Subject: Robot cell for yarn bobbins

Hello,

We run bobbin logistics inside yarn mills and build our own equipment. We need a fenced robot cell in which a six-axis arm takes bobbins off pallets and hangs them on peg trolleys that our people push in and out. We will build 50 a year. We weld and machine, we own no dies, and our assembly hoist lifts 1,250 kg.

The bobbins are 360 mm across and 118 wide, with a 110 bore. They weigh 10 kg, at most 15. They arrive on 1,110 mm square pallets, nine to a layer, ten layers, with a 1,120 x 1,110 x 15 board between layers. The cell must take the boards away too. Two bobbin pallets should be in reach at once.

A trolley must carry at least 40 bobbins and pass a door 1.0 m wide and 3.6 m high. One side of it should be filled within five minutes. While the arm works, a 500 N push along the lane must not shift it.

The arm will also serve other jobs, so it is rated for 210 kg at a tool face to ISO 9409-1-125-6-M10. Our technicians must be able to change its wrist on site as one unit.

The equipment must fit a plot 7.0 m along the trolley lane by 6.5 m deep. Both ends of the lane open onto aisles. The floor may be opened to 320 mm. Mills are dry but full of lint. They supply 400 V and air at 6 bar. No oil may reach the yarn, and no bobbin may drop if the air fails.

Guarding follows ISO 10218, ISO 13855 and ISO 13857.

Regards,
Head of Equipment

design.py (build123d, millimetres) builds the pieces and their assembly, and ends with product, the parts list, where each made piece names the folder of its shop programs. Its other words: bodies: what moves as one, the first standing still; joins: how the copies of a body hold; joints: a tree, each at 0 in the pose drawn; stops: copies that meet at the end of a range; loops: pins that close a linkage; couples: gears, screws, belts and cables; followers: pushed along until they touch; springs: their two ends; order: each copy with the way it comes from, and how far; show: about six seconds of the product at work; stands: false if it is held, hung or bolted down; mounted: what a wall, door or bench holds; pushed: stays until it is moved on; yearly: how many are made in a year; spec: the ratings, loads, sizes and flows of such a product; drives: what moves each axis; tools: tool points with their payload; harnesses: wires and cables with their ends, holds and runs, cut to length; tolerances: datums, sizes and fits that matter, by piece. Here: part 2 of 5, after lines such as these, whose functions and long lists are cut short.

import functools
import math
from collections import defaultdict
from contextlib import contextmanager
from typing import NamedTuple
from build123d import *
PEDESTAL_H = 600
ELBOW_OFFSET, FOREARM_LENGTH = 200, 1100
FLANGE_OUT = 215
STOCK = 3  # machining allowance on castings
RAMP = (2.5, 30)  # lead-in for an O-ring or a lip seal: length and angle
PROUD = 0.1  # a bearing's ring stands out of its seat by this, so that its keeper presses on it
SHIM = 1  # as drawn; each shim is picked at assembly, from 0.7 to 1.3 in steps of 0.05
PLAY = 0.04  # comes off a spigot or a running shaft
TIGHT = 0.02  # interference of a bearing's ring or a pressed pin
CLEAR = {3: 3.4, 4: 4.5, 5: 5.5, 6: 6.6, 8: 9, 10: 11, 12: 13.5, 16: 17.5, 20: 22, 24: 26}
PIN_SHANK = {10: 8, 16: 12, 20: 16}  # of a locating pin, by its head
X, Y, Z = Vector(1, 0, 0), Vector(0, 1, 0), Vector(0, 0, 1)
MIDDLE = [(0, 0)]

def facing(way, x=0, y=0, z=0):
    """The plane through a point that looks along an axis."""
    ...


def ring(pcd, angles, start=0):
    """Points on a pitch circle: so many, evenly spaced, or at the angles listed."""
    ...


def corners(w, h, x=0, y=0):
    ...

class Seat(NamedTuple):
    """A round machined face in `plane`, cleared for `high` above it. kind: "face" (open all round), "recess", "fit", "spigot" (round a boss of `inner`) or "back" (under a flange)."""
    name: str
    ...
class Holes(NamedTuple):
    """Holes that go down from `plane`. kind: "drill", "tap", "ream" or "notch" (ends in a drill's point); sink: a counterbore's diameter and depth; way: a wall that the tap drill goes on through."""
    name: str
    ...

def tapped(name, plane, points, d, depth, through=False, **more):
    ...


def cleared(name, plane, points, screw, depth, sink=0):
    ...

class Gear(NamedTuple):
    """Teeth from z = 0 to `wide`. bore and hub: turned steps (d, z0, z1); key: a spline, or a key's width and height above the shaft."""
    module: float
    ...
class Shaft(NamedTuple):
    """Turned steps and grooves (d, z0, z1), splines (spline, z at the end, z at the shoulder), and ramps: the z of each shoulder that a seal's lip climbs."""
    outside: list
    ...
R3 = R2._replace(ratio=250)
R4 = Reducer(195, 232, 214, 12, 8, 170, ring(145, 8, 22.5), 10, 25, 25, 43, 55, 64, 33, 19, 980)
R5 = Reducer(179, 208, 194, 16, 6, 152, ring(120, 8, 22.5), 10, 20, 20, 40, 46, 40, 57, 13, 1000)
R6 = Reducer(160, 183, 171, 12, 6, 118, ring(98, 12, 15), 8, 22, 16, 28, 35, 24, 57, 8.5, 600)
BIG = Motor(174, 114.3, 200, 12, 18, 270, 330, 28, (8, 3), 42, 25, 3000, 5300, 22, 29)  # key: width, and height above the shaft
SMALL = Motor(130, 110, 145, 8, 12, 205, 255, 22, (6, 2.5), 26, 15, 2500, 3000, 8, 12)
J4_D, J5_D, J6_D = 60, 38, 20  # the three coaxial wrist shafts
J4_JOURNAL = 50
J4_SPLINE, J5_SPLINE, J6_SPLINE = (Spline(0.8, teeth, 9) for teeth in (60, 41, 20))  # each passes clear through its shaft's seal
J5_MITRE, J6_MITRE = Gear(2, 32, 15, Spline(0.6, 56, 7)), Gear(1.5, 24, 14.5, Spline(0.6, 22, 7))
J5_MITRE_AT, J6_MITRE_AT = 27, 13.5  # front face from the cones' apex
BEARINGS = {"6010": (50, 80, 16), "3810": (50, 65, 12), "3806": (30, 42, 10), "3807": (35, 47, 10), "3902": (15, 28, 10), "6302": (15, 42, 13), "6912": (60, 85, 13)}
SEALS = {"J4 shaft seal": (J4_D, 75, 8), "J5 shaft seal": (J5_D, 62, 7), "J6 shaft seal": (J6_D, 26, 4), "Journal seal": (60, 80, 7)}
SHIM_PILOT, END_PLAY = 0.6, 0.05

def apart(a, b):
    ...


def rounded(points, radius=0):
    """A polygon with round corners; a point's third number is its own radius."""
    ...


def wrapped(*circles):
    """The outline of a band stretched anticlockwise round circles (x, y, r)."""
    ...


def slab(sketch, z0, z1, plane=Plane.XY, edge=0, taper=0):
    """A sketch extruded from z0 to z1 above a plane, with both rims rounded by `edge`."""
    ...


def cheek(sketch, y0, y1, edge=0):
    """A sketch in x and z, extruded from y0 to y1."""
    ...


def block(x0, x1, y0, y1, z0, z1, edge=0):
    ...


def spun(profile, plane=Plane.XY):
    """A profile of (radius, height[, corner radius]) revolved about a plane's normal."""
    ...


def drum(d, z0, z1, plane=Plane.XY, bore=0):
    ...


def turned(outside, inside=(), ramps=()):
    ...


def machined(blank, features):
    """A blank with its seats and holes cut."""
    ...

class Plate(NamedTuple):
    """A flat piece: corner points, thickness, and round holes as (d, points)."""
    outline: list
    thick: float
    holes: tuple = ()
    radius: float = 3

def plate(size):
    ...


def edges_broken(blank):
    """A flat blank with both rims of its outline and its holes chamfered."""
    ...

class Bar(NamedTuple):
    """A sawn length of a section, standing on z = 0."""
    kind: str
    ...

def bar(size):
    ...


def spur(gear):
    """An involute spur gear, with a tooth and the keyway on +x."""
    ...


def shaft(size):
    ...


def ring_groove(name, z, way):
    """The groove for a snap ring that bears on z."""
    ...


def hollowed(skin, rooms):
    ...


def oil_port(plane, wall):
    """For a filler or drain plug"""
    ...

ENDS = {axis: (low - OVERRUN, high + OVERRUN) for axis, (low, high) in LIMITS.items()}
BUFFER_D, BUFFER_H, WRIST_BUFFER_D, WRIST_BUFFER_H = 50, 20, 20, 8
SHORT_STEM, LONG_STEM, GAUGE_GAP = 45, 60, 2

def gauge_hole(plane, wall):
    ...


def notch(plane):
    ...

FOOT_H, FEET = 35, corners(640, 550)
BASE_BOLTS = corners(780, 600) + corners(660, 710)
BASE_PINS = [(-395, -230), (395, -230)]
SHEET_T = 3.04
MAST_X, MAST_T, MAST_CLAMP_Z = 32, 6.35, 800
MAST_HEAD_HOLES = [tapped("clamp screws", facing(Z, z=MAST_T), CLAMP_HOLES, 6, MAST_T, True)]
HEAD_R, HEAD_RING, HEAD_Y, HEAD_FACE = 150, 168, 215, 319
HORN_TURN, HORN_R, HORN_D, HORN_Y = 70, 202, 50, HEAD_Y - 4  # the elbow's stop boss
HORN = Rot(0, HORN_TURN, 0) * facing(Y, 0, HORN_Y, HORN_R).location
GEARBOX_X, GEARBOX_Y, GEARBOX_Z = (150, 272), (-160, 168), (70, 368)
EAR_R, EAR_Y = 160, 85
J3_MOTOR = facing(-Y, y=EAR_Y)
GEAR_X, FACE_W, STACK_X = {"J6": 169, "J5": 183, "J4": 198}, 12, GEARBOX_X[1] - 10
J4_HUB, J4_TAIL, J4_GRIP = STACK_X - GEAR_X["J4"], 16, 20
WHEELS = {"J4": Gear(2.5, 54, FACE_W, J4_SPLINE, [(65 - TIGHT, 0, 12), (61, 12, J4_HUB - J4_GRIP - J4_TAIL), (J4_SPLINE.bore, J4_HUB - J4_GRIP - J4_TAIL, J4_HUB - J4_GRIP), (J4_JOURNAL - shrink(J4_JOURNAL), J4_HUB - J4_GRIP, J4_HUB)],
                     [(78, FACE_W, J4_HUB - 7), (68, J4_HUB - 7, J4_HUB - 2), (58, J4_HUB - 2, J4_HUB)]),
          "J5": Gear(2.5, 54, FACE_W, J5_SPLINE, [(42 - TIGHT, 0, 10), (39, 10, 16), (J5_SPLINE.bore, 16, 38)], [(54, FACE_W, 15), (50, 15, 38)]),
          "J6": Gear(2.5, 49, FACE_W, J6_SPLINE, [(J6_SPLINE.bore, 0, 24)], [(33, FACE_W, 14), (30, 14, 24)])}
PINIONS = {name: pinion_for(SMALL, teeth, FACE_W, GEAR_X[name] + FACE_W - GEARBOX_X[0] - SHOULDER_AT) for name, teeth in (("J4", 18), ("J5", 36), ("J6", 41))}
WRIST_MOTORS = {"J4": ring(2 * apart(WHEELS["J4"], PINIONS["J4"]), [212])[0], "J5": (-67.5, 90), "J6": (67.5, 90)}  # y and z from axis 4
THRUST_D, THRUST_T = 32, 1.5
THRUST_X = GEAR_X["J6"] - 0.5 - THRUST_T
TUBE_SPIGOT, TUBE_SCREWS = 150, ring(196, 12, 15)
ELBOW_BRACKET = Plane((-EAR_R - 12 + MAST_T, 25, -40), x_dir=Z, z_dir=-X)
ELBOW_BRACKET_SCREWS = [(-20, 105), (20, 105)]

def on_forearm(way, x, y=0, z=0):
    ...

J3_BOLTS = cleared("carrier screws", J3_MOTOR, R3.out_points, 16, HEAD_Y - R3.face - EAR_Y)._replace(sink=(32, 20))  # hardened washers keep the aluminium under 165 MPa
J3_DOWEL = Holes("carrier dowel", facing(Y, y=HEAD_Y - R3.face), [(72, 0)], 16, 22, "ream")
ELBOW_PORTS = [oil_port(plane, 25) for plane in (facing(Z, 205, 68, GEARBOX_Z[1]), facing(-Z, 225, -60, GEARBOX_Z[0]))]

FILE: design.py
ELBOW_CUTS = [
    Seat("forearm face", on_forearm(X, GEARBOX_X[1]), 236, STOCK + 1, 135),
    Seat("forearm register", on_forearm(X, GEARBOX_X[1] - 14), TUBE_SPIGOT, 14, 130, "fit"),
    tapped("forearm screws", on_forearm(X, GEARBOX_X[1]), TUBE_SCREWS, 10, 21),
    Seat("thrust boss", on_forearm(X, THRUST_X + 1), 44, STOCK + 1, 0, "recess"),
    Seat("thrust washer seat", on_forearm(X, THRUST_X), THRUST_D, 1, 0, "recess"),
    Seat("case room", facing(Y, y=138), 292, GEARBOX_Y[1] - 138, 240, "recess"),
    Seat("axis 3 carrier seat", facing(Y, y=HEAD_Y - R3.face), R3.carrier, 13, 60, "fit"),
    J3_DOWEL,
    Seat("axis 3 motor face", J3_MOTOR, 260, STOCK + 1, 100),
    Seat("axis 3 motor pilot", J3_MOTOR.offset(-8), BIG.pilot, 8, 60, "fit"),
    J3_BOLTS,
    tapped("axis 3 motor screws", J3_MOTOR, BIG.points, BIG.screw, 22),
    *(Seat("wrist motor face", on_forearm(-X, GEARBOX_X[0], *at), 180, STOCK + 1, 96) for at in WRIST_MOTORS.values()),
    *(Seat("wrist motor pilot", on_forearm(-X, GEARBOX_X[0] + 16, *at), SMALL.pilot, 16, SMALL.pilot, "fit") for at in WRIST_MOTORS.values()),
    *(tapped("wrist motor screws", on_forearm(-X, GEARBOX_X[0], *at), SMALL.points, SMALL.screw, 18) for at in WRIST_MOTORS.values()),
]
ELBOW_JIG = [notch(Plane(HORN)), tapped("bracket screws", ELBOW_BRACKET, ELBOW_BRACKET_SCREWS, 8, 16), *ELBOW_PORTS,
             *(tapped("dress pad", facing(Y, 212, GEARBOX_Y[1] + 5, z), [(-18, 0), (18, 0)], 8, 14) for z in (225, 315))]


@functools.cache
def elbow_form():
    (x0, x1), (y0, y1), (z0, z1) = GEARBOX_X, GEARBOX_Y, GEARBOX_Z
    with BuildPart() as part:
        add(slab(rounded([(y1 - 20, z1, 0), (y0, z1, 35), (y0, z0, 50), (20, z0, 80), (y1 - 20, 0, 0)]), x0 + 4, x1 - 4, Plane.YZ, edge=8))
        add(cheek(rounded([(x1 - 2, z1 + 3, 14), (x0 + 2, z1 + 3, 14), (x0 + 2, 180, 70), (0, 120, 12), (0, -150, 12), (x1 - 2, 15, 130)]), 137, y1, edge=7))
        add(cheek(rounded([(230, 150), (0, 110), (0, -135), (230, 10)], 15), EAR_Y + 20, 150, edge=7))
        add(spun([(0, EAR_Y - STOCK), (124, EAR_Y - STOCK), (132, EAR_Y + 4), (EAR_R, EAR_Y + 10, 12), (EAR_R, y1 - 3, 5), (0, y1 - 3)], facing(Y)))
        add(drum(228, -10, STOCK, on_forearm(X, x1)))
        add([slab(rounded(corners(130, 130), 10), -12, STOCK, on_forearm(-X, x0, *at)) for at in WRIST_MOTORS.values()])
        add([cheek(wrapped((192, z, 14), (232, z, 14)), y1 - 5, y1 + 5) for z in (225, 315)])
        add(block(170, 255, -135, -95, z1 - 10, z1 + 14, 6))  # lifting rib
        add(slab(rounded(corners(70, 40, 0, 105), 8), -35, 0, ELBOW_BRACKET))
        add(spun([(0, -50), (HORN_D / 2 + 8, -50), (HORN_D / 2 + 8, -44), (HORN_D / 2, -37), (HORN_D / 2, 0, 3), (0, 0)], Plane(HORN)))
    with BuildPart() as room:
        lobes = [(82, WRIST_MOTORS["J6"][1], 60), (*WRIST_MOTORS["J5"], 60), (*WRIST_MOTORS["J4"], 60), (76, -38, 66)]
        add([slab(outline, x0 + 15, x1 - 32, on_forearm(X, 0)) for outline in (wrapped(*lobes), wrapped((70, -50, 55), (98, -114, 34)))])
        add(drum(143, -40, 10, on_forearm(X, x1)))
        add(drum(40, -10, STOCK, on_forearm(X, THRUST_X + 1)), mode=Mode.SUBTRACT)
    return part.part, [room.part, drum(70, -80, 10, J3_MOTOR)]


def make_elbow_housing():
    return machined(hollowed(*elbow_form()), ELBOW_CUTS + ELBOW_JIG)


LOOM_BRACKET = Plate([(-45, -20), (45, -20), (45, 20), (34, 122), (-34, 122), (-45, 20)], MAST_T, [(CLEAR[8], ELBOW_BRACKET_SCREWS)], 6)


def make_loom_bracket():
    return machined(plate(LOOM_BRACKET), MAST_HEAD_HOLES)


# ---------------------------------------------------------------- forearm tube: along x on axis 4, x from axis 3
TUBE_R, TUBE_FLANGE_T, J4_SEAT = 70, 22, 740
TUBE_X, SPIGOT_X = GEARBOX_X[1], STACK_X + PROUD
TUBE_PADS = (395, 615)
TUBE_SKIN = [(0, SPIGOT_X - STOCK), (78, SPIGOT_X - STOCK), (78, TUBE_X - STOCK), (110, TUBE_X - STOCK), (110, TUBE_X + TUBE_FLANGE_T + 2), (84, TUBE_X + TUBE_FLANGE_T + 2, 2), (84, 318), (81, 319), (TUBE_R + 3, 374), (TUBE_R, 375),
             (TUBE_R, 640), (TUBE_R + 3, 641), (TUBE_R + 4, 650, 8), (89, 670), (93, 671), (96, 700, 5), (116, 708, 5), (116, J4_SEAT + STOCK), (0, J4_SEAT + STOCK)]
J4_SEAL_X = (TUBE_X + 16, J4_SEAT - 52)  # the floors of the seals that keep the tube between them dry
TUBE_ROOM = [(0, 240), (33, 240), (33, 293), (68, 298, 8), (65, 325, 20), (54, 370, 40), (54, 632, 20), (59, 652, 20), (78, 681, 6), (33, 683), (33, 699), (80, 699, 4), (80, 760), (0, 760)]
# The seat of the 6010 is 80 N7. As the aluminium lets go when it is hot, a screwed plate clamps the outer ring against the shoulder
BEARING_PLATE_SCREWS, SPIGOT_FACE = ring(100, 6), facing(-X, SPIGOT_X)
BEARING_PLATE = Plate(118, 4.76, [(73, MIDDLE), (CLEAR[6], BEARING_PLATE_SCREWS)])
TUBE_CUTS = [
    Seat("spigot face", SPIGOT_FACE, 162, STOCK + 1, 60),
    Seat("spigot", facing(-X, TUBE_X), 226, TUBE_X - SPIGOT_X, TUBE_SPIGOT - 2.5 * PLAY, "spigot"),
    Seat("bearing seat", facing(-X, STACK_X + 16), 80 - 2 * TIGHT, 16 - PROUD, 60, "fit"),
    Seat("rear seal seat", facing(-X, J4_SEAL_X[0]), SEALS["J4 shaft seal"][1], 10, 56, "fit"),
    tapped("bearing plate screws", SPIGOT_FACE, BEARING_PLATE_SCREWS, 6, 17),
    cleared("flange screws", facing(-X, TUBE_X), TUBE_SCREWS, 10, TUBE_FLANGE_T + 2),
    Seat("washer face", facing(-X, TUBE_X + TUBE_FLANGE_T + 6), 260, 6, 174, "back"),
    Seat("reducer flange seat", facing(X, J4_SEAT), 238, STOCK + 1, 180),
    Seat("reducer bore", facing(X, J4_SEAT - 28), R4.body, 28, 145, "fit", RAMP),
    Seat("front seal seat", facing(X, J4_SEAL_X[1]), SEALS["J4 shaft seal"][1], 11, 56, "fit"),
    tapped("reducer screws", facing(X, J4_SEAT), R4.points, R4.screw, 18),
]
SMALL_CLAMP_HOLES = [(-14, 0), (14, 0)]
TUBE_CLAMPS = [Plane((x, 0, TUBE_R + 8), x_dir=Y, z_dir=Z) for x in TUBE_PADS]
J4_GAUGE_R = 125
J4_GAUGE = facing(-X, J4_SEAT + R4.face - 10 - GAUGE_GAP - LONG_STEM, 0, -J4_GAUGE_R)
J4_PORTS = [oil_port(Plane(Rot(turn, 0, 0) * facing(-Z, 708, 0, -R4.flange / 2 - 1).location), 39) for turn in (150, 30)]  # filled with the forearm level
TUBE_JIG = [gauge_hole(J4_GAUGE, 15), *J4_PORTS, *(tapped("clamp screws", plane, SMALL_CLAMP_HOLES, 6, 13) for plane in TUBE_CLAMPS)]


def j4_lug(x0, x1):
    return slab(wrapped((0, -J4_GAUGE_R, 11), (0, -100, 14)), x0, x1, facing(X))


@functools.cache
def tube_form():
    with BuildPart() as part:
        add(spun(TUBE_SKIN, facing(X)))
        add([slab(rounded(corners(48, 28), 8), -18, 0, plane) for plane in TUBE_CLAMPS])
        add([slab(wrapped((-y, -z, 11), (y, z, 11)), TUBE_X + 2, TUBE_X + 14, facing(X)) for y, z in ring(234, (30, 150))])  # clamping lugs
        add([j4_lug(J4_GAUGE.origin.X, J4_SEAT - 2), *(drum(24, -28, 0, port.plane) for port in J4_PORTS)])
    return part.part, [spun(TUBE_ROOM, facing(X))]


def make_forearm_tube():
    return machined(hollowed(*tube_form()), TUBE_CUTS + TUBE_JIG)


def make_bearing_plate():
    return plate(BEARING_PLATE)


def end_thread(way, z):
    return tapped("end screw", facing(way, z=z), MIDDLE, 6, 12)


# The shafts of axes 5 and 6 are located in the wrist, and their tails slide in the wheels
SHAFT_X = {"J4": STACK_X - J4_GRIP - J4_TAIL, "J5": GEAR_X["J5"] + 16, "J6": GEAR_X["J6"] + 2}
# A shim behind each mitre gear sets it to its mounting distance, for 0.05 to 0.1 of backlash. A second takes up the play under the snap ring on the outside of the axis 5 shaft.
J5_BEARING_AT, J6_BEARING_AT, END_SHORT = J5_MITRE_AT + J5_MITRE.wide + SHIM, J6_MITRE_AT + J6_MITRE.wide + SHIM, 0.5
J5_RING_AT = J5_MITRE_AT - SHIM
J5_END_AT = J5_RING_AT - 3.5
J4_END = J4_SEAT - SHAFT_X["J4"]
J5_END = FOREARM_LENGTH - J5_END_AT - SHAFT_X["J5"]
J6_END = FOREARM_LENGTH - J6_MITRE_AT - END_SHORT - SHAFT_X["J6"]
J5_NOSE, J6_NOSE, J6_IN_J5 = (FOREARM_LENGTH - at - SHAFT_X[name] for at, name in ((J5_BEARING_AT, "J5"), (J6_BEARING_AT, "J6"), (J6_BEARING_AT, "J5")))
J4_SHOULDER, J4_NECK, J5_NECK, J6_NECK = J4_TAIL + J4_GRIP + BEARINGS["6010"][2], J4_END - 33, J5_NOSE + SHIM_PILOT, J6_NOSE + SHIM_PILOT
J5_TAIL, J6_TAIL, J6_SEAL_IN_J5 = 28, 27, J6_IN_J5 - 16
J4_SHAFT = Shaft([(J4_SPLINE.tip, 0, J4_TAIL), (J4_JOURNAL + TIGHT / 2, J4_TAIL, J4_SHOULDER), (J4_D, J4_SHOULDER, J4_NECK), (J4_SPLINE.tip, J4_NECK, J4_END)], [(41.28, 0, J4_END)],
                 [(J4_SPLINE, 0, J4_TAIL), (J4_SPLINE._replace(neck=14), J4_END, J4_NECK)], ramps=[J4_NECK])
J5_SHAFT = Shaft([(J5_SPLINE.tip, 0, J5_TAIL), (J5_D, J5_TAIL, J5_NOSE - 10), (35, J5_NOSE - 10, J5_NECK), (J5_MITRE.key.tip, J5_NECK, J5_END)],
                 [(25.4, 0, J6_SEAL_IN_J5), (SEALS["J6 shaft seal"][1], J6_SEAL_IN_J5, J6_IN_J5 - 10), (28 - TIGHT, J6_IN_J5 - 10, J5_END)], [(J5_SPLINE, 0, J5_TAIL), (J5_MITRE.key, J5_END, J5_NECK)],
                 [ring_groove("SW35", J5_NOSE + J5_BEARING_AT - J5_RING_AT, 1)], [ring_groove("SB28", J6_IN_J5, 1)], ramps=[J5_TAIL])
J6_SHAFT = Shaft([(J6_SPLINE.tip, 0, J6_TAIL), (J6_D, J6_TAIL, J6_NOSE - 10), (15, J6_NOSE - 10, J6_NECK), (J6_MITRE.key.tip, J6_NECK, J6_END)], (),
                 [(J6_SPLINE, 0, J6_TAIL), (J6_MITRE.key, J6_END, J6_NECK)], holes=[end_thread(Z, J6_END)], ramps=[J6_TAIL])


def make_j4_shaft():
    return shaft(J4_SHAFT)


def make_j5_shaft():
    return shaft(J5_SHAFT)


def make_j6_shaft():
    return shaft(J6_SHAFT)


def make_j4_wheel():
    return spur(WHEELS["J4"])


def make_j5_wheel():
    return spur(WHEELS["J5"])


def make_j6_wheel():
    return spur(WHEELS["J6"])


def make_j4_pinion():
    return spur(PINIONS["J4"])


def make_j5_pinion():
    return spur(PINIONS["J5"])


def make_j6_pinion():
    return spur(PINIONS["J6"])


# ---------------------------------------------------------------- wrist: from the point where axes 4, 5 and 6 meet
WRIST_SEAT = J4_SEAT + R4.face - FOREARM_LENGTH
NECK_R, NOSE_X, END_CAP_D, J5_SEAT = 56, 62, 75, -66
# The reducer alone locates axis 5: the inner ring of the support bearing slides on its journal, with 2 of room
JOURNAL_Y, SUPPORT_Y, ROOM_Y = (70, 93), 78, 99
SIDE_BEARING_W = BEARINGS["6302"][2]
SIDE_BEARING_Y, SIDE_GEAR_Y = (39, JOURNAL_Y[1] - SIDE_BEARING_W), 102
SIDE_FLOOR = SIDE_BEARING_Y[0] - END_PLAY - SHIM  # a shim on this shoulder sets the end play of the pair under its retainer
SIDE_GEAR = Gear(2, 56, 12, J6_MITRE.key, [(J6_MITRE.key.bore, JOURNAL_Y[1] - SIDE_GEAR_Y, 4.5), (20, 4.5, 12)], [(22, JOURNAL_Y[1] - SIDE_GEAR_Y, 0)])
CROSS_X = apart(SIDE_GEAR, SIDE_GEAR)
J6_SEAT, SWING_R, CHEEK_Y, LUG_Y, LUG_X = 162, 93, 116, -109, 133
CHEEK = [(0, 0, 88), (CROSS_X, 0, 72)]
COVER_SCREWS = ring(152, (75, 127, 180, 233, 285)) + [(CROSS_X + x, y) for x, y in ring(133, (-90, -35, 35, 90))]
LUG_SPAN, LUG_DOWEL_D, LUG_DOWEL_IN = 92, 12, 18
LUG_SCREWS = corners(20, LUG_SPAN, LUG_X - 4, 0)
LUG_DOWELS = [(LUG_X - 4, z) for z in (-26, 26)]  # they carry the peak torque of axis 5, and are reamed through cheek and lug together
CONE = (Vector(104, 0, 30), Vector(138, 0, SWING_R))  # the swing housing's flank, which meets the buffers on the neck
CONE_FACE = Plane(CONE[0] + (CONE[1] - CONE[0]) * 0.2, x_dir=Y, z_dir=Y.cross(CONE[1] - CONE[0]))
WRIST_BUFFERS = [Plane(Rot(turn, 0, 0) * Rot(0, ENDS["J5"][0], 0) * CONE_FACE.offset(-WRIST_BUFFER_H).location) for turn in (0, 180)]
WRIST_PORTS = [oil_port(facing(Z * side, -190, 0, side * NECK_R), 15) for side in (1, -1)]
J5_GAUGE_R = 114
KEEPERS = [facing(X, -J5_BEARING_AT - PROUD, 0, z) for z in (28, -28)]  # two washers hold the outer ring of the axis 5 shaft's bearing
WRIST_CUTS = [
    Seat("rim", facing(-X, WRIST_SEAT - 10), 204, STOCK + 1, 155),
    Seat("zero lug", facing(-X, WRIST_SEAT - 10, 0, 9 - J4_GAUGE_R), 50, STOCK + 1),
    Seat("axis 4 carrier seat", facing(-X, WRIST_SEAT), R4.carrier, 10, 50, "fit"),
    Seat("shaft seal seat", facing(-X, WRIST_SEAT + 8), 62, 8, 46, "fit"),
    tapped("carrier screws", facing(-X, WRIST_SEAT), R4.out_points, R4.out_screw, 23),
    Seat("end cap bore", facing(X, NOSE_X - 10), END_CAP_D, 10, 60, "fit"),
    Seat("throat", facing(X, -68), 43.5, 30, 0, "recess"),
    Seat("bearing guide", facing(X, -J5_BEARING_AT), 47.5, STOCK + 1, 0, "recess"),
    Seat("axis 5 shaft bearing", facing(X, -J5_BEARING_AT - 10), 47 - TIGHT, 10, 0, "fit", ()),
    *(Seat("keeper seat", plane, 13, STOCK + 1, 0, "recess") for plane in KEEPERS),
    Seat("reducer flange seat", facing(-Y, y=J5_SEAT), 216, STOCK + 1, 167),
    Seat("zero lug", facing(-Y, -J5_GAUGE_R, J5_SEAT), 40, STOCK + 1),
    Seat("reducer bore", facing(-Y, y=J5_SEAT + R5.back + 1), R5.body, R5.back + 1, 70, "fit", RAMP),
    tapped("reducer screws", facing(-Y, y=J5_SEAT), R5.points, R5.screw, 13),
    Seat("journal face", facing(Y, y=JOURNAL_Y[1]), 72, STOCK + 1),
    Seat("journal", facing(Y, y=JOURNAL_Y[0]), 96, JOURNAL_Y[1] - JOURNAL_Y[0], 60 - PLAY, "spigot", RAMP),
    Seat("side shaft bearings", facing(Y, y=SIDE_FLOOR), 42 - TIGHT, JOURNAL_Y[1] - SIDE_FLOOR, 0, "fit"),
    Seat("mitre gear way", facing(Y, y=15), 38.5, 25, 0, "recess"),
]
RETAINER_SCREWS = ring(51, 3, 60)
BEARING_RETAINER = Plate(66, SHEET_T, [(36, MIDDLE), (CLEAR[4], RETAINER_SCREWS)])
WRIST_RETAINER, SWING_RETAINER = (facing(Y, x, JOURNAL_Y[1]) for x in (0, CROSS_X))
WRIST_JIG = [tapped("retainer screws", WRIST_RETAINER, RETAINER_SCREWS, 4, 9), *(tapped("keeper screw", plane, MIDDLE, 4, 11) for plane in KEEPERS),
             notch(facing(-X, WRIST_SEAT - 10, 0, -J4_GAUGE_R)), notch(facing(-Y, -J5_GAUGE_R, J5_SEAT)),
             *(tapped("buffer", plane, MIDDLE, 6, 12) for plane in WRIST_BUFFERS), *WRIST_PORTS]


def make_bearing_retainer():
    return plate(BEARING_RETAINER)


@functools.cache
def wrist_form():
    with BuildPart() as part:  # a key passes its flange to the screws of the axis 4 reducer
        add(spun([(0, WRIST_SEAT - 13), (99, WRIST_SEAT - 13), (99, -296), (96, -295), (96, -285), (99, -284), (99, -272, 3), (86, -266), (85, -254), (79, -253), (77, -240), (60, -224), (NECK_R + 3, -212), (NECK_R, -211), (NECK_R, -30), (0, -30)], facing(X)))
        add(spun([(0, J5_SEAT - STOCK), (105, J5_SEAT - STOCK), (105, -36, 8), (70, -28, 5), (70, 64, 12), (33, 64), (33, JOURNAL_Y[1] + STOCK), (0, JOURNAL_Y[1] + STOCK)], facing(Y)))
        add(drum(86, 0, NOSE_X, facing(X)))
        add([j4_lug(WRIST_SEAT - 13, WRIST_SEAT + 2), cheek(wrapped((-J5_GAUGE_R, 0, 10), (-98, 0, 14)), J5_SEAT - STOCK, -45)])
        add([drum(WRIST_BUFFER_D + 4, -8, 0, plane) for plane in WRIST_BUFFERS])
        add([drum(WRIST_BUFFER_D + 4, 0, 5, plane) for plane in WRIST_BUFFERS], mode=Mode.SUBTRACT)
    with BuildPart() as room:
        floor = STOCK - J5_BEARING_AT
        add(spun([(0, -330), (26, -330), (26, -292), (43, -285), (43, -135, 20), (37, -112), (37, -68, 8), (19, -62), (19, floor), (35.5, floor), (35.5, NOSE_X), (40, NOSE_X), (40, 115), (0, 115)], facing(X)))
        add([drum(76, -80, 24, facing(Y)), drum(33, 0, 105, facing(Y))])
    return part.part, [room.part]


def make_wrist_body():
    return machined(hollowed(*wrist_form()), WRIST_CUTS + WRIST_JIG)


SWING_CUTS = [
    Seat("reducer flange seat", facing(X, J6_SEAT), R6.flange + 5, 24, 148, "recess"),
    Seat("reducer bore", facing(X, J6_SEAT - 23), R6.body, 23, 36, "fit", RAMP),
    tapped("reducer screws", facing(X, J6_SEAT), R6.points, R6.screw, 12),
    Seat("cover face", facing(Y, 48, CHEEK_Y), 280, STOCK + 1, 110),
    Seat("support bearing", facing(Y, y=SUPPORT_Y), 85 - TIGHT, ROOM_Y - SUPPORT_Y, 68, "fit"),
    Seat("journal seal seat", facing(Y, y=JOURNAL_Y[0] + 0.5), 80, SUPPORT_Y - JOURNAL_Y[0] - 0.5, 64, "fit"),
    Seat("retainer seat", SWING_RETAINER, 68, ROOM_Y - JOURNAL_Y[1], 34, "recess"),
    Seat("side shaft bearings", facing(Y, CROSS_X, SIDE_FLOOR), 42 - TIGHT, JOURNAL_Y[1] - SIDE_FLOOR, 0, "fit"),
    Seat("mitre gear way", facing(Y, CROSS_X, 15), 38.5, 25, 0, "recess"),
    tapped("cover screws", facing(Y, y=CHEEK_Y), COVER_SCREWS, 5, 12),
    Seat("lug face", facing(-Y, LUG_X, LUG_Y), 130, STOCK + 1),
    tapped("lug screws", facing(-Y, y=LUG_Y), LUG_SCREWS, 10, 18),
    Holes("lug dowels", facing(-Y, y=LUG_Y), LUG_DOWELS, LUG_DOWEL_D, LUG_DOWEL_IN + 2, "ream"),
]
CHEEK_SLOPE = math.degrees(math.asin((CHEEK[0][2] - CHEEK[1][2]) / CROSS_X))
SWING_PORTS = [oil_port(Plane(Rot(0, side * CHEEK_SLOPE, 0) * facing(Z * side, CROSS_X / 2, ROOM_Y + 7, side * CHEEK[0][2]).location), 20) for side in (1, -1)]
SWING_JIG = [tapped("retainer screws", SWING_RETAINER, RETAINER_SCREWS, 4, 9), *SWING_PORTS]


@functools.cache
def swing_form():
    with BuildPart() as part:
        add(cheek(wrapped(*CHEEK), 67.5, CHEEK_Y + STOCK))
        add(spun([(0, -27), (32, -27, 8), (32, 72), (0, 72)], facing(Y, CROSS_X)))
        add(spun([(0, CONE[0].X), (CONE[0].Z, CONE[0].X), (CONE[1].Z, CONE[1].X, 10), (SWING_R, J6_SEAT + STOCK), (0, J6_SEAT + STOCK)], facing(X)))
        add(cheek(rounded(corners(50, LUG_SPAN + 24, LUG_X, 0), 10), LUG_Y - STOCK, -45))
    with BuildPart() as room:
        add(cheek(wrapped((0, 0, 64), (CROSS_X, 0, 61)), ROOM_Y, 130))
        add([drum(72, 60, 105, facing(Y)), drum(44, -21, 24, facing(Y, CROSS_X)), drum(41, CROSS_X, 170, facing(X)), drum(33, 0, 105, facing(Y, CROSS_X))])
    return part.part, [room.part]

def make_swing_housing():
    return machined(hollowed(*swing_form()), SWING_CUTS + SWING_JIG)


COVER_T, COVER_SEAT_T, COVER_SEAT_D = 8, 6.5, 11  # the screws' heads bear on spot faces
COVER_CUTS = [Seat("joint face", facing(-Z, 48), 290, STOCK + 1),
              *(Seat("screw seat", facing(Z, x, y, COVER_SEAT_T), COVER_SEAT_D, COVER_T - COVER_SEAT_T, 0, "recess") for x, y in COVER_SCREWS)]
COVER_JIG = [cleared("cover screws", facing(-Z), COVER_SCREWS, 5, COVER_T)]


@functools.cache
def cover_casting():
    with BuildPart() as part:
        add(slab(wrapped(*CHEEK), -STOCK, COVER_T, taper=5))
        add(spun([(54, COVER_T - 1), (69, COVER_T - 1), (67, 15, 2), (57, 15, 2)]))
        add(spun([(0, COVER_T - 1), (20, COVER_T - 1), (18, 15, 2), (0, 15)]))
        add([Rot(0, 0, turn) * slab(rounded(corners(120, 12)), COVER_T - 1, 13, taper=10) for turn in (45, -45)])
    return part.part


def make_wrist_cover():
    return machined(cover_casting(), COVER_CUTS + COVER_JIG)


DRIVE_CHEEK_T = 19.05
DRIVE_CHEEK_BOLTS = cleared("cheek screws", facing(Z, z=DRIVE_CHEEK_T), R5.out_points + LUG_SCREWS, 10, DRIVE_CHEEK_T, 9)
DRIVE_CHEEK_SEAT = Seat("carrier seat", facing(-Z, z=3), R5.carrier, 3, 0, "fit")
J6_NOTCH_Z = -11  # from the tool face
J5_GAUGE = facing(Z, 0, J5_GAUGE_R, DRIVE_CHEEK_T)  # axis 5 is zeroed at -90
J6_GAUGE = facing(Z, FLANGE_OUT + J6_NOTCH_Z, 0, DRIVE_CHEEK_T)
CHEEK_CLAMP = Plane((0, 0, DRIVE_CHEEK_T), x_dir=Y, z_dir=Z)
CHEEK_CLAMP_THREAD = 8  # blind, as oil stands behind it in the carrier's bore
DRIVE_CHEEK_HOLES = [DRIVE_CHEEK_BOLTS, *(gauge_hole(plane, DRIVE_CHEEK_T) for plane in (J5_GAUGE, J6_GAUGE)), tapped("clamp screws", CHEEK_CLAMP, SMALL_CLAMP_HOLES, 6, CHEEK_CLAMP_THREAD),
                     Holes("lug dowels", facing(Z, z=DRIVE_CHEEK_T), LUG_DOWELS, LUG_DOWEL_D, DRIVE_CHEEK_T, "ream", True)]


def drive_cheek_blank():
    with BuildPart() as part:
        add(slab(wrapped((0, 0, 88), (145, -LUG_SPAN / 2, 13), (145, LUG_SPAN / 2, 13)), 0, DRIVE_CHEEK_T))
        add([slab(wrapped((0, 0, 30), (plane.origin.X, plane.origin.Y, 11)), 0, DRIVE_CHEEK_T) for plane in (J5_GAUGE, J6_GAUGE)])
    return part.part


def make_drive_cheek():
    return machined(drive_cheek_blank(), [DRIVE_CHEEK_SEAT, *DRIVE_CHEEK_HOLES])


SIDE_ENDS = J6_MITRE_AT + END_SHORT, SIDE_GEAR_Y + SIDE_GEAR.bore[0][2] - END_SHORT
SIDE_NECK, SIDE_WAIST = J6_BEARING_AT - SHIM_PILOT, (SIDE_BEARING_Y[0] + SIDE_BEARING_W, SIDE_BEARING_Y[1])
SIDE_SHAFT = Shaft([(J6_MITRE.key.tip, SIDE_ENDS[0], SIDE_NECK), (15, SIDE_NECK, SIDE_WAIST[0]), (20, *SIDE_WAIST), (15, SIDE_WAIST[1], JOURNAL_Y[1]), (J6_MITRE.key.tip, JOURNAL_Y[1], SIDE_ENDS[1])], (),
                   [(J6_MITRE.key, SIDE_ENDS[0], SIDE_NECK), (J6_MITRE.key, SIDE_ENDS[1], JOURNAL_Y[1])], holes=[end_thread(-Z, SIDE_ENDS[0]), end_thread(Z, SIDE_ENDS[1])])
SIDE_SPACER = [(21, J6_BEARING_AT, SIDE_BEARING_Y[0])], [(15.1, J6_BEARING_AT, SIDE_BEARING_Y[0])]


def make_side_shaft():
    return shaft(SIDE_SHAFT)


def make_side_spacer():
    return turned(*SIDE_SPACER)


def make_side_gear():
    return spur(SIDE_GEAR)


# The tool face is ISO 9409-1-125-6-M10.
FLANGE_T = FLANGE_OUT - J6_SEAT - R6.face
TOOL_SCREWS, TOOL_PIN = ring(125, 6), ring(125, [30])
TOOL_FLANGE = [(160, -FLANGE_T - 4, 0)], ()
TOOL_PILOT_D, TOOL_PILOT_DEPTH = 80, 10  # blind: its floor closes the oil room at the carrier's bore
TOOL_FLANGE_SEATS = [Seat("carrier seat", facing(-Z, z=-FLANGE_T), R6.carrier, 4, 0, "fit"), Seat("pilot", facing(Z, z=-TOOL_PILOT_DEPTH), TOOL_PILOT_D, TOOL_PILOT_DEPTH, 0, "fit")]
J6_BOLTS = cleared("carrier screws", Plane.XY, R6.out_points, 8, FLANGE_T, 9)
TOOL_FLANGE_HOLES = [J6_BOLTS, notch(facing(-Y, 0, -TOOL_FLANGE[0][0][0] / 2, J6_NOTCH_Z)), tapped("tool screws", Plane.XY, TOOL_SCREWS, 10, FLANGE_T + 4, True), Holes("tool pin", Plane.XY, TOOL_PIN, 10, FLANGE_T + 4, "ream", True)]


def make_tool_flange():
    return machined(turned(*TOOL_FLANGE), TOOL_FLANGE_SEATS + TOOL_FLANGE_HOLES)


# ---------------------------------------------------------------- gripper: z = 0 on the tool face, the work toward -z
ADAPTER_H, DISC_T, CARRIER_T = 175, 15.88, 19.05
BOBBIN_PITCH = 370
CHUCKS, CUPS = [(0, k * BOBBIN_PITCH) for k in (-1, 0, 1)], corners(330, 390)
CHUCK_D, CHUCK_H, JAW_IN, JAW_R, JAW_STROKE = 100, 62, 13, 35, 10
VANE_D, VANE_Z, CHUCK_PINION_D, CHUCK_THREAD = 88, (-46, -18), 16, 16
JAW_FEED = math.radians(CHUCK_PINION_D / 2)  # mm for a degree of the pinion
CHUCK_SCREWS, CUP_SCREWS = ring(76, 3), corners(38, 38)
# Slides spread the outer chucks from the pallet's pitch to the pegs'
SLIDE_OUT, SLIDE_W, SLIDE_H, TABLE_T, SLIDE_SCREWS, TABLE_SCREWS = 10, 120, 22, 10, corners(106, 100), corners(84, 84)
CHUCK_DROP = SLIDE_H + TABLE_T + DISC_T
CHUCK_PLATE = Plate(corners(CHUCK_D, CHUCK_D), DISC_T, radius=6)
CHUCK_PLATE_HOLES = [cleared("chuck screws", facing(Z, z=DISC_T), CHUCK_SCREWS, 8, DISC_T, 9), cleared("table screws", facing(Z, z=DISC_T), TABLE_SCREWS, 6, DISC_T)]
CHUCK_SPACER = [(CHUCK_D, -CHUCK_DROP, 0)], ()
CHUCK_SPACER_HOLES = [cleared("chuck screws", Plane.XY, CHUCK_SCREWS, 8, CHUCK_DROP)]
CUP_STROKE, CUP_HEAD, CUP_DROP, CUP_H = 110, 45, 232, 40
VALVE_AT, VALVE_SIZE = (0, 185), (70, 190, 50)
VALVE_SCREWS = corners(50, 120)
ADAPTER_SCREWS = corners(130, 130)
ADAPTER_DISC = [(160, -16, 0), (TOOL_PILOT_D - PLAY, 0, 6)], [(40, -16, 6)]
ADAPTER_DISC_HOLES = [cleared("tool screws", Plane.XY, TOOL_SCREWS, 10, 16), Holes("tool pin", Plane.XY, TOOL_PIN, PIN_SHANK[10], 16, "ream", True)]
ADAPTER_NECK = Bar("tube", 76.2, 76.2, 6.35, ADAPTER_H - 16 - DISC_T)
ADAPTER_FOOT = Plate(corners(170, 200), DISC_T, [(CLEAR[12], ADAPTER_SCREWS), (18, TOOL_SCREWS)], 20)  # the tool screws and their key pass through
ADAPTER_RIB = Plate([(0, 8, 0), (8, 0, 0), (54, 0, 0), (54, 10), (10, 88), (0, 88, 0)], 7.94)
CUP_LUG = [(150, -30, 6), (195, -30, 8), (195, 30, 8), (150, 30, 6)]
CARRIER_SIDE = [(150, -440, 8), *((x, y + at, r) for at in (CUPS[2][1], CUPS[0][1]) for x, y, r in CUP_LUG), (150, 440, 8)]


def around(places, points):
    return [(x + u, y + v) for x, y in places for u, v in points]


CARRIER_PLATE = Plate(CARRIER_SIDE + [(-x, -y, r) for x, y, r in CARRIER_SIDE], CARRIER_T, [(35, CUPS)])
CARRIER_TOP = facing(Z, z=CARRIER_T)
TOOL_CLAMP_AT, LUG_OUT = (-125, 0), 76
CARRIER_HOLES = [tapped("adapter screws", CARRIER_TOP, ADAPTER_SCREWS, 12, CARRIER_T, True), cleared("chuck screws", CARRIER_TOP, CHUCK_SCREWS, 8, CARRIER_T, 9),
                 cleared("slide screws", CARRIER_TOP, around([(0, side * (BOBBIN_PITCH + SLIDE_OUT)) for side in (1, -1)], SLIDE_SCREWS), 6, CARRIER_T, 7),
                 cleared("cylinder and valve screws", CARRIER_TOP, around(CUPS, CUP_SCREWS) + around([VALVE_AT], VALVE_SCREWS), 5, CARRIER_T, 6),
                 tapped("clamp screws", CARRIER_TOP, around([TOOL_CLAMP_AT], [(y, x) for x, y in SMALL_CLAMP_HOLES]), 6, CARRIER_T, True)]
FINGER_D, FINGER_LENGTH, SLEEVE_D, SLEEVE_LENGTH = 20, 95, 24, 80
JAW_FINGER = [(FINGER_D, 0, FINGER_LENGTH)], ()
JAW_FINGER_HOLES = [Holes("finger screw", facing(Z, z=FINGER_LENGTH), [(0, 0)], CLEAR[8], 52, sink=(14, 27)), Holes("finger screw", facing(-Z), [(0, 0)], CLEAR[8], 45)]


def make_adapter_disc():
    return machined(turned(*ADAPTER_DISC), ADAPTER_DISC_HOLES)


def make_adapter_neck():
    return bar(ADAPTER_NECK)


def make_adapter_foot():
    return plate(ADAPTER_FOOT)


def make_adapter_rib():
    return plate(ADAPTER_RIB)


ADAPTER_LUG = Plate([(-25, -16), (LUG_OUT, -16, 0), (LUG_OUT, 16, 0), (-25, 16)], 12.7)
ADAPTER_LUG_HOLES = [tapped("clamp screws", facing(Z, z=ADAPTER_LUG.thick), SMALL_CLAMP_HOLES, 6, ADAPTER_LUG.thick, True)]


def make_adapter_lug():
    return machined(plate(ADAPTER_LUG), ADAPTER_LUG_HOLES)


def make_carrier_plate():
    return machined(edges_broken(plate(CARRIER_PLATE)), CARRIER_HOLES)


def make_chuck_plate():
    return machined(plate(CHUCK_PLATE), CHUCK_PLATE_HOLES)


def make_chuck_spacer():
    return machined(turned(*CHUCK_SPACER), CHUCK_SPACER_HOLES)


def make_jaw_finger():
    return machined(turned(*JAW_FINGER), JAW_FINGER_HOLES)


SLAB_T, BEAM_W, BEAM_H = 31.75, 152.4, 203.2
FRAME_X, FRAME_Y = 900, 760
ANCHORS = corners(1200, 1000) + corners(400, 1140) + corners(1230, 300) + corners(1000, 1140)
FLOOR_PLATE = Plate([(675, 570), (615, 630), (-615, 630), (-675, 570), (-675, -570), (-615, -630), (615, -630), (675, -570)], SLAB_T, radius=10)
FLOOR_PLATE_HOLES = [cleared("anchors", facing(Z, z=SLAB_T), ANCHORS, 20, SLAB_T), Holes("vents", facing(Z, z=SLAB_T), corners(FRAME_X - BEAM_W, FRAME_Y - BEAM_W), 10, SLAB_T, through=True)]
TOP_T = 30
TOP_PLATE = Plate(corners(950, 800), SLAB_T, radius=25)
TOP_PLATE_PADS = [Seat("foot pad", facing(Z, x, y, TOP_T), 290, SLAB_T - TOP_T + 0.5) for x, y in FEET]
TOP_PLATE_HOLES = [tapped("base bolts", facing(Z, z=TOP_T), BASE_BOLTS, 24, TOP_T, True), Holes("locating pins", facing(Z, z=TOP_T), BASE_PINS, PIN_SHANK[20], TOP_T, "ream", True)]
PEDESTAL_POST = Bar("box", BEAM_W, BEAM_W, 6.35, PEDESTAL_H - TOP_T - BEAM_H - SLAB_T)
LONG_BEAM = Bar("box", BEAM_W, BEAM_H, 6.35, FRAME_X)
SHORT_BEAM = Bar("box", BEAM_W, BEAM_H, 6.35, FRAME_Y)
LONG_SILL = Bar("box", 127, BEAM_H, 6.35, FRAME_X - 2 * BEAM_W)
SHORT_SILL = Bar("box", 127, BEAM_H, 6.35, FRAME_Y - 2 * BEAM_W)
GUSSET = Plate([(0, 15, 0), (15, 0, 0), (170, 0, 0), (170, 25), (30, 230), (0, 230, 0)], 19.05, [(50, [(58, 75)])])


def make_floor_plate():
    return edges_broken(machined(plate(FLOOR_PLATE), FLOOR_PLATE_HOLES))


def make_top_plate():
    return machined(edges_broken(plate(TOP_PLATE)), TOP_PLATE_PADS + TOP_PLATE_HOLES)


def make_pedestal_post():
    return bar(PEDESTAL_POST)


def mitred(size):
    """A frame member with both ends at 45 degrees; +x is its long side."""
    with BuildPart() as part:
        add(bar(size))
        add(cheek(rounded([(size.w, -size.w / 2), (size.w, size.length + size.w / 2), (-size.w, size.length - 1.5 * size.w), (-size.w, 1.5 * size.w)]), -size.h, size.h), mode=Mode.INTERSECT)
    return part.part


def make_long_beam():
    return mitred(LONG_BEAM)


def make_short_beam():
    return mitred(SHORT_BEAM)


def make_long_sill():
    return bar(LONG_SILL)


def make_short_sill():
    return bar(SHORT_SILL)


def make_gusset():
    return plate(GUSSET)


# ---------------------------------------------------------------- fence
FENCE_H, FENCE_GAP, POST_W, FRAME_W, APRON_T = 1800, 200, 50.8, 31.75, 1.52
FENCE_X, FENCE_FRONT, FENCE_BACK, LONE_POST_Y, WING_Y = 2505, -2270, 3360, -265, 1215
BAYS = {"Bay": FENCE_X / 2, "Wide": 1335, "Return": 545, "Wing": 445}  # post to post
BACK_RIGHT = BAYS["Wide"] + 3 * BAYS["Bay"] - FENCE_X
FOOT_W, RIVET_NUT_D = 150, 9
POST_FOOT = Plate(corners(FOOT_W, FOOT_W), 7.94, [(12, corners(110, 110))], 8)
FENCE_POST = Bar("box", POST_W, POST_W, 3.2, 1790)
POST_Z = POST_FOOT.thick
STILE = Bar("box", FRAME_W, FRAME_W, 1.6, FENCE_H - FENCE_GAP)
PANEL_BOLTS = (250, STILE.length - 250)
MESH_PITCH, MESH_WIRE = 40, 2  # half the pitch of an open fence mesh, so that no arm passes
# ISO 13857: what moves keeps these distances from a mesh with squares of 40 at most and, higher than OVER_Z, from a fence of 1800
REACH_THROUGH, REACH_OVER, OVER_Z = 200, 800, 1000
SIDE_LIMIT, LOW_LIMIT = 2380, -1620  # the arm's x, short of the grids and stop boxes; its y under OVER_Z, just beyond the sheet pallets
POST_HOLES = [Holes("rivet nuts", facing(way, *(way * POST_W / 2 + Z * (FENCE_GAP - POST_Z + z))), [(0, 0)], RIVET_NUT_D, FENCE_POST.wall, through=True) for way in (X, -X, Y, -Y) for z in PANEL_BOLTS]
STILE_SCREWS = cleared("panel screws", facing(X, STILE.wall - FRAME_W / 2), [(0, z) for z in PANEL_BOLTS], 6, STILE.wall)
STILE_HOLES = [Holes("ways for the heads", facing(X, FRAME_W / 2), STILE_SCREWS.points, 12, STILE.wall, through=True), STILE_SCREWS]
RAILS = {name: STILE._replace(length=bay - POST_W - 2 * FRAME_W) for name, bay in BAYS.items()}
# A light grid closes each open side from return to return; its beams pass between the outer trolley's columns
GRID_W, GRID_Z, BEAMS = 40, (230, 1600), (300, 700, 1100, 1500)
GRID_SCREWS = [(0, FENCE_GAP + z) for z in PANEL_BOLTS]
STOP_BOX_Z, STOP_BOX, STOP_BOX_SCREWS = 1200, (68, 106, 53), [(0, 65), (0, -65)]  # three outside and three inside
# The grids stand too near to stop the arm in time, so laser scanners watch the floor before them, under the fence and the trolleys' decks
# ISO 13855 with 0.6 s to a standstill: 1600 x 0.6 + 1200 - 0.4 x 150 + 100 = 2200 beyond the fingers' full reach of 3220, which is 5420 from axis 1.
SCAN_Z, SCANNER_Z, SCANNER, SCANNER_SCREWS = 150, 122, (112, 135, 111), [(0, 80), (0, -80)]
STOP_BOX_HOLES, SCANNER_HOLES = ([Holes("rivet nuts", facing(X * side, side * POST_W / 2, 0, z - POST_Z), points, RIVET_NUT_D, FENCE_POST.wall, through=True)]
                                 for side, z, points in ((1, STOP_BOX_Z, STOP_BOX_SCREWS), (-1, SCANNER_Z, SCANNER_SCREWS)))


def make_fence_post():
    return machined(bar(FENCE_POST), POST_HOLES)


def make_button_post():
    return machined(bar(FENCE_POST), POST_HOLES + STOP_BOX_HOLES)


def make_scanner_post():
    return machined(bar(FENCE_POST), POST_HOLES + STOP_BOX_HOLES + SCANNER_HOLES)


def make_post_foot():
    return plate(POST_FOOT)


def make_stile():
    return machined(bar(STILE), STILE_HOLES)


def make_bay_rail():
    return bar(RAILS["Bay"])


def make_wide_rail():
    return bar(RAILS["Wide"])


def make_return_rail():
    return bar(RAILS["Return"])


def make_wing_rail():
    return bar(RAILS["Wing"])


def make_mesh(kind):
    """Welded mesh, lapped on its frame; its wires are drawn square and in one plane"""
    w, h = RAILS[kind].length + FRAME_W, STILE.length - FRAME_W
    across, up = round(w / MESH_PITCH), round(h / MESH_PITCH)
    with BuildPart() as part:
        gaps = [Wire.make_polygon(corners(w / across - MESH_WIRE, h / up - MESH_WIRE, (i + 0.5) * w / across - w / 2, (j + 0.5) * h / up - h / 2)) for i in range(across) for j in range(up)]
        extrude(Face(Wire.make_polygon(corners(w + MESH_WIRE, h + MESH_WIRE)), gaps), amount=MESH_WIRE, dir=Z, clean=False)
    return part.part


def make_post_cap():
    inside = POST_W - 2 * FENCE_POST.wall
    with BuildPart() as part:
        add(slab(rounded(corners(POST_W, POST_W), 5), 0, 2))
        add(slab(rounded(corners(inside, inside), 2), -12, 0))
    return part.part


# ---------------------------------------------------------------- peg trolleys
TRACK_Y, TROLLEY_X, TROLLEY_PITCH = 2245, 30, 2190
DECK_L, DECK_W, DECK_Z, TROLLEY_H, TUBE_W = 1720, 860, 250, 3233, 50.8
FRAME_Z, WHEEL_D, GAUGE, TRAIL = DECK_Z - SHEET_T - TUBE_W, 150, 740, 45
CASTOR_PAD, CASTOR_SCREWS, CASTOR_TOP_T = Plate(corners(135, 110), 12.7, radius=10), corners(105, 80), 6  # for an EN 12532 top plate
CASTOR_PAD_HOLES = [tapped("castor screws", facing(-Z), CASTOR_SCREWS, 10, CASTOR_PAD.thick, True)]
CASTOR_H = FRAME_Z - CASTOR_PAD.thick
PEG_COLUMNS, PEG_ROWS, COLUMN_PITCH, ROW_PITCH, FIRST_ROW = 4, 6, 416, 420, 495
PEG_LENGTH, PEG_RISE = 220, 3
HOOP_D, HOOP_WALL, HOOP_X, HOOP_Y, HOOP_R = 31.75, 2, 820, 392, 275
DECK_SIDE = Bar("box", TUBE_W, TUBE_W, 3.2, DECK_L)
DECK_END = DECK_SIDE._replace(length=DECK_W)
DECK_BEARER = Bar("box", 152.4, TUBE_W, 3.2, DECK_W - 2 * TUBE_W)
DECK_SPINE = DECK_SIDE._replace(length=1.5 * COLUMN_PITCH - DECK_BEARER.w)
BALLAST_PLATE = Plate(corners(DECK_SPINE.length, 320), SLAB_T)  # four, of 38 kg each, keep a trolley with one full face from tipping
DECK_SEAM, SEAM_GAP = 490, 5
DECK_SHEET = Plate(corners(2 * DECK_SEAM - SEAM_GAP, (DECK_W - 16 - SEAM_GAP) / 2), SHEET_T, radius=6)
END_SHEET = Plate(corners((DECK_L - 16 - SEAM_GAP) / 2 - DECK_SEAM, DECK_W - 16), SHEET_T, radius=6)
FOOT_PLATE = Plate(corners(110, 90), 6.35, radius=6)
# The dock is a detent: a ramp presses the sprung pin down, and the pin's cone draws the trolley to the middle of a V, from 45 off
DOCK_X, DOCK_PIN_D, DOCK_STROKE, DOCK_TIP_D, DOCK_TIP_Z = 1.5 * COLUMN_PITCH, 25, 125, 8, 70
FORK_LAND_Z, FORK_LAND_X, FORK_TOE_Z, FORK_RAMP, FORK_V = 30, 90, 80, 20, 40
FORK_TOE_X = FORK_LAND_X + (FORK_TOE_Z - FORK_LAND_Z) / math.tan(math.radians(FORK_RAMP))
V_SLOPE = math.tan(math.radians(FORK_V))
V_TOP = DOCK_TIP_Z + (DOCK_TIP_D / 2 + 0.3) * V_SLOPE
FORK_SIDE = [(72, FRAME_Z, 0), (FORK_TOE_X, FORK_TOE_Z + 12, 6), (FORK_TOE_X, FORK_TOE_Z, 6), (FORK_LAND_X, FORK_LAND_Z, 20), ((V_TOP - FORK_LAND_Z) / V_SLOPE, FORK_LAND_Z, 6)]
DOCK_FORK = Plate([(x, z - FRAME_Z, r) for x, z, r in (*FORK_SIDE, (0, V_TOP, 3), *((-x, z, r) for x, z, r in FORK_SIDE[::-1]))], 19.05)
BUMPER_PAD, BUMPER_Y, BUMPER_Z = Plate(corners(70, 70), 19.05, [(20, MIDDLE)], 5), 350, 212
CORNER_PLATE, CORNER_PLATES = Plate(corners(110, 45), SHEET_T, [(12, [(-30, 0), (30, 0)])], 6), corners(2 * HOOP_X - 180, 2 * HOOP_Y)
UPRIGHT = DECK_SIDE._replace(length=TROLLEY_H - TUBE_W - DECK_Z)
TOP_RAIL = DECK_SIDE._replace(length=2 * HOOP_X + 50)
GUIDE_BLOCK = Bar("box", 76.2, 76.2, 3.2, 90)
GUIDE_BLOCK_HOLES = [Holes("cross hole", facing(Y * side, 0, side * GUIDE_BLOCK.h / 2, 28), MIDDLE, 16, GUIDE_BLOCK.wall, through=True) for side in (1, -1)]
PEG_SLOPE = math.tan(math.radians(PEG_RISE))
PEG = Plate([(0, 0, 0), (0, -60, 0), (50, -34, 40), (PEG_LENGTH, -12, 8), (PEG_LENGTH, PEG_LENGTH * PEG_SLOPE, 8)], 12.7)
HOOP_H = TROLLEY_H - TUBE_W / 2 - DECK_Z


def make_deck_side():
    return mitred(DECK_SIDE)


def make_deck_end():
    return mitred(DECK_END)


def make_deck_bearer():
    return bar(DECK_BEARER)


def make_deck_spine():
    return bar(DECK_SPINE)


def make_ballast_plate():
    return plate(BALLAST_PLATE)


def make_deck_sheet():
    return edges_broken(plate(DECK_SHEET))


def make_end_sheet():
    return edges_broken(plate(END_SHEET))


def make_foot_plate():
    return plate(FOOT_PLATE)


def make_dock_fork():
    return plate(DOCK_FORK)


def make_upright():
    return bar(UPRIGHT)


def make_top_rail():
    return bar(TOP_RAIL)


def make_guide_block():
    return machined(bar(GUIDE_BLOCK), GUIDE_BLOCK_HOLES)


def make_bumper_pad():
    return plate(BUMPER_PAD)


def make_corner_plate():
    return plate(CORNER_PLATE)


def make_peg():
    return plate(PEG)


def make_half_hoop():
    with BuildPart() as part:
        with BuildLine(Plane.XZ):
            FilletPolyline((0, 0), (0, HOOP_H), (HOOP_Y - TUBE_W / 2, HOOP_H), radius=HOOP_R)
        with BuildSketch():
            Circle(HOOP_D / 2)
            Circle(HOOP_D / 2 - HOOP_WALL, mode=Mode.SUBTRACT)
        sweep()
    return part.part


def make_castor_pad():
    return machined(plate(CASTOR_PAD), CASTOR_PAD_HOLES)


def castor_top(z):
    return machined(slab(rounded(CASTOR_PAD.outline, CASTOR_PAD.radius), z - CASTOR_TOP_T, z), [cleared("screws", facing(Z, z=z), CASTOR_SCREWS, 10, CASTOR_TOP_T)])


def make_castor_fork():
    top = CASTOR_H - WHEEL_D / 2
    with BuildPart() as part:
        add(castor_top(top))
        add([cheek(rounded([(40, top - CASTOR_TOP_T), (-40, top - CASTOR_TOP_T), (-18, -18, 14), (18, -18, 14)]), y, y + 5) for y in (-31, 26)])
        add(drum(20 - PLAY, -31, 31, facing(Y)))
    return part.part


def make_swivel_plate():
    with BuildPart() as part:
        add([castor_top(0), drum(20 - PLAY, -20, -CASTOR_TOP_T), drum(40, -25, -20)])
    return part.part


def make_swivel_fork():
    axle = WHEEL_D / 2 - CASTOR_H
    with BuildPart() as part:
        add(drum(96, PLAY - 20, -CASTOR_TOP_T - PLAY, bore=20))
        add([cheek(rounded([(36, -15), (-36, -15), (-TRAIL - 24, axle - 18, 14), (12 - TRAIL, axle - 18, 14)]), y, y + 5) for y in (-31, 26)])
        add(drum(20 - PLAY, -31, 31, facing(Y, -TRAIL, 0, axle)))
    return part.part


def make_castor_wheel():
    r = WHEEL_D / 2
    side = [(10, 25.5), (24, 25.5), (28, 10), (r - 20, 10), (r - 16, 24), (r, 24, 5)]
    return spun([(x, -y, *rest) for x, y, *rest in side] + side[::-1], facing(Y))


# ---------------------------------------------------------------- track, in a pit with its rails level with the floor
TRACK_L, TRACK_X, TRACK_W, PIT_DEPTH, SLEEPERS = 5920, 45, 950, 285, 5
TRACK_RAIL = Bar("box", 76.2, TUBE_W, 3.2, TRACK_L)
MIDDLE_RAIL = TRACK_RAIL._replace(w=TUBE_W)
RUNNING_STRIP = Bar("rect", TUBE_W, 6.35, 0, TRACK_L)  # spreads a wheel's 5.5 kN to the rail's webs
RAIL_FOOT = -RUNNING_STRIP.h - TRACK_RAIL.h
ENTRY_L, ENTRY_FLARE = 150, 15
TRACK_GUIDE = Bar("angle", 50.8, 88.9, 6.35, TRACK_L - 2 * ENTRY_L)  # two hold the end wheels, and one stands outside each middle wheel
TRACK_GUIDE_HOLES = [Holes("side holes", facing(-X), [(35, -TRACK_GUIDE.length / 2 + (k - 3.5) * TROLLEY_PITCH / 3) for k in range(8)], 14, TRACK_GUIDE.wall, through=True)]
GUIDE_ENTRY = Bar("rect", TRACK_GUIDE.wall, TRACK_GUIDE.h, 0, ENTRY_L)
LANE = (MIDDLE_RAIL.w / 2 + TRACK_GUIDE.w, (GAUGE - TRACK_RAIL.w) / 2)
DOCK_Y, DOCK_BODY, DOCK_SCREWS = sum(LANE) / 2, 64, corners(62, 62)
TREAD_END = TRACK_X + TRACK_L / 2 - 10 - (TROLLEY_X + TROLLEY_PITCH + DOCK_X)  # from its dock pin
TREAD, SHORT_TREAD = (Plate(corners(long - 2, LANE[1] - LANE[0], TREAD_END - long / 2), 4.76) for long in (TROLLEY_PITCH, TRACK_L - 20 - 2 * TROLLEY_PITCH))
PLAIN_TREAD_PITCH = (TRACK_L - 22) / 3
PLAIN_TREAD = TREAD._replace(outline=corners(PLAIN_TREAD_PITCH - 2, LANE[1] - LANE[0]))
# Cylinder and trolley sensor hang from a plate, which lifts out of the tread by four screws; the frame under it spans from guide to rail
DOCK_PLATE_X, DOCK_PLATE_W, DOCK_PLATE_T = -28, 216, 12.7
SENSOR_AT, SENSOR_D, SENSOR_LONG, SENSOR_GAP, SENSOR_NUT_T = (-70, 0), 30, 95, 8, 5
DOCK_PLATE_SCREWS = corners(DOCK_PLATE_W - 32, 170, DOCK_PLATE_X)
DOCK_PLATE = Plate(corners(DOCK_PLATE_W, DOCK_PLATE_W, DOCK_PLATE_X), DOCK_PLATE_T, [(DOCK_PIN_D + 2, MIDDLE), (SENSOR_D + 0.5, [SENSOR_AT])], 8)
DOCK_PLATE_HOLES = [cleared(name, facing(Z, z=DOCK_PLATE_T), points, d, DOCK_PLATE_T) for name, points, d in (("cylinder screws", DOCK_SCREWS, 8), ("plate screws", DOCK_PLATE_SCREWS, 10))]
DOCK_FRAME = Plate(corners(DOCK_PLATE_W + 10, 330, DOCK_PLATE_X), DOCK_PLATE_T, radius=8)
DOCK_FRAME_HOLES = [tapped("plate screws", facing(Z, z=DOCK_PLATE_T), DOCK_PLATE_SCREWS, 10, DOCK_PLATE_T, True)]
SLEEPER = Bar("box", TUBE_W, 76.2, 3.2, TRACK_W)
TRACK_LEG = DECK_SIDE._replace(length=100)
TRACK_LUG = Plate([(0, -36, 0), (0, -76, 0), (8, -118), (52, -118), (52, -84), (18, -36)], 12.7, [(16, [(30, -96)])], 8)
LEG_PLATE = Plate(corners(60, 60), 19.05)
LEG_PLATE_HOLES = [tapped("levelling foot", facing(Z, z=LEG_PLATE.thick), [(0, 0)], 16, LEG_PLATE.thick, True)]
APRON_L, APRON_W, GUIDE_Y = 2045, 580, (GAUGE + TRACK_RAIL.w) / 2
APRON = Plate(corners(APRON_L, APRON_W), APRON_T)
APRON_Y = {"Front": 1385, "Rear": TRACK_Y + GUIDE_Y + TRACK_GUIDE.wall + APRON_W / 2}
APRON_FEET = [(x, y) for x in (-FENCE_X, FENCE_X) for y in (WING_Y, WING_Y + BAYS["Wing"])] + [(x, FENCE_BACK - BAYS["Return"]) for x in (-FENCE_X, BACK_RIGHT)]


def make_track_rail():
    return bar(TRACK_RAIL)


def make_middle_rail():
    return bar(MIDDLE_RAIL)


def make_running_strip():
    return bar(RUNNING_STRIP)


def dock_window(size, w=DOCK_PLATE_W + 4, h=DOCK_PLATE_W + 4):
    with BuildPart() as part:
        add(plate(size))
        add(slab(rounded(corners(w, h, DOCK_PLATE_X), 10), 0, size.thick), mode=Mode.SUBTRACT)
    return part.part


def make_tread():
    return edges_broken(dock_window(TREAD))


def make_short_tread():
    return edges_broken(dock_window(SHORT_TREAD))


def make_plain_tread():
    return edges_broken(plate(PLAIN_TREAD))


def dock_frame_blank():
    return dock_window(DOCK_FRAME, 150, 200)


def make_dock_frame():
    return machined(edges_broken(dock_frame_blank()), DOCK_FRAME_HOLES)


def make_dock_plate():
    return machined(plate(DOCK_PLATE), DOCK_PLATE_HOLES)


def make_track_guide():
    return machined(bar(TRACK_GUIDE), TRACK_GUIDE_HOLES)


def make_side_guide():
    return bar(TRACK_GUIDE)


def make_guide_entry():
    return bar(GUIDE_ENTRY)


def make_sleeper():
    return bar(SLEEPER)


def make_track_leg():
    return bar(TRACK_LEG)


def make_leg_plate():
    return machined(plate(LEG_PLATE), LEG_PLATE_HOLES)


def make_apron():
    return edges_broken(plate(APRON))


def apron_at(row, side):
    return TRACK_X + side * (APRON_L + 1), APRON_Y[row]
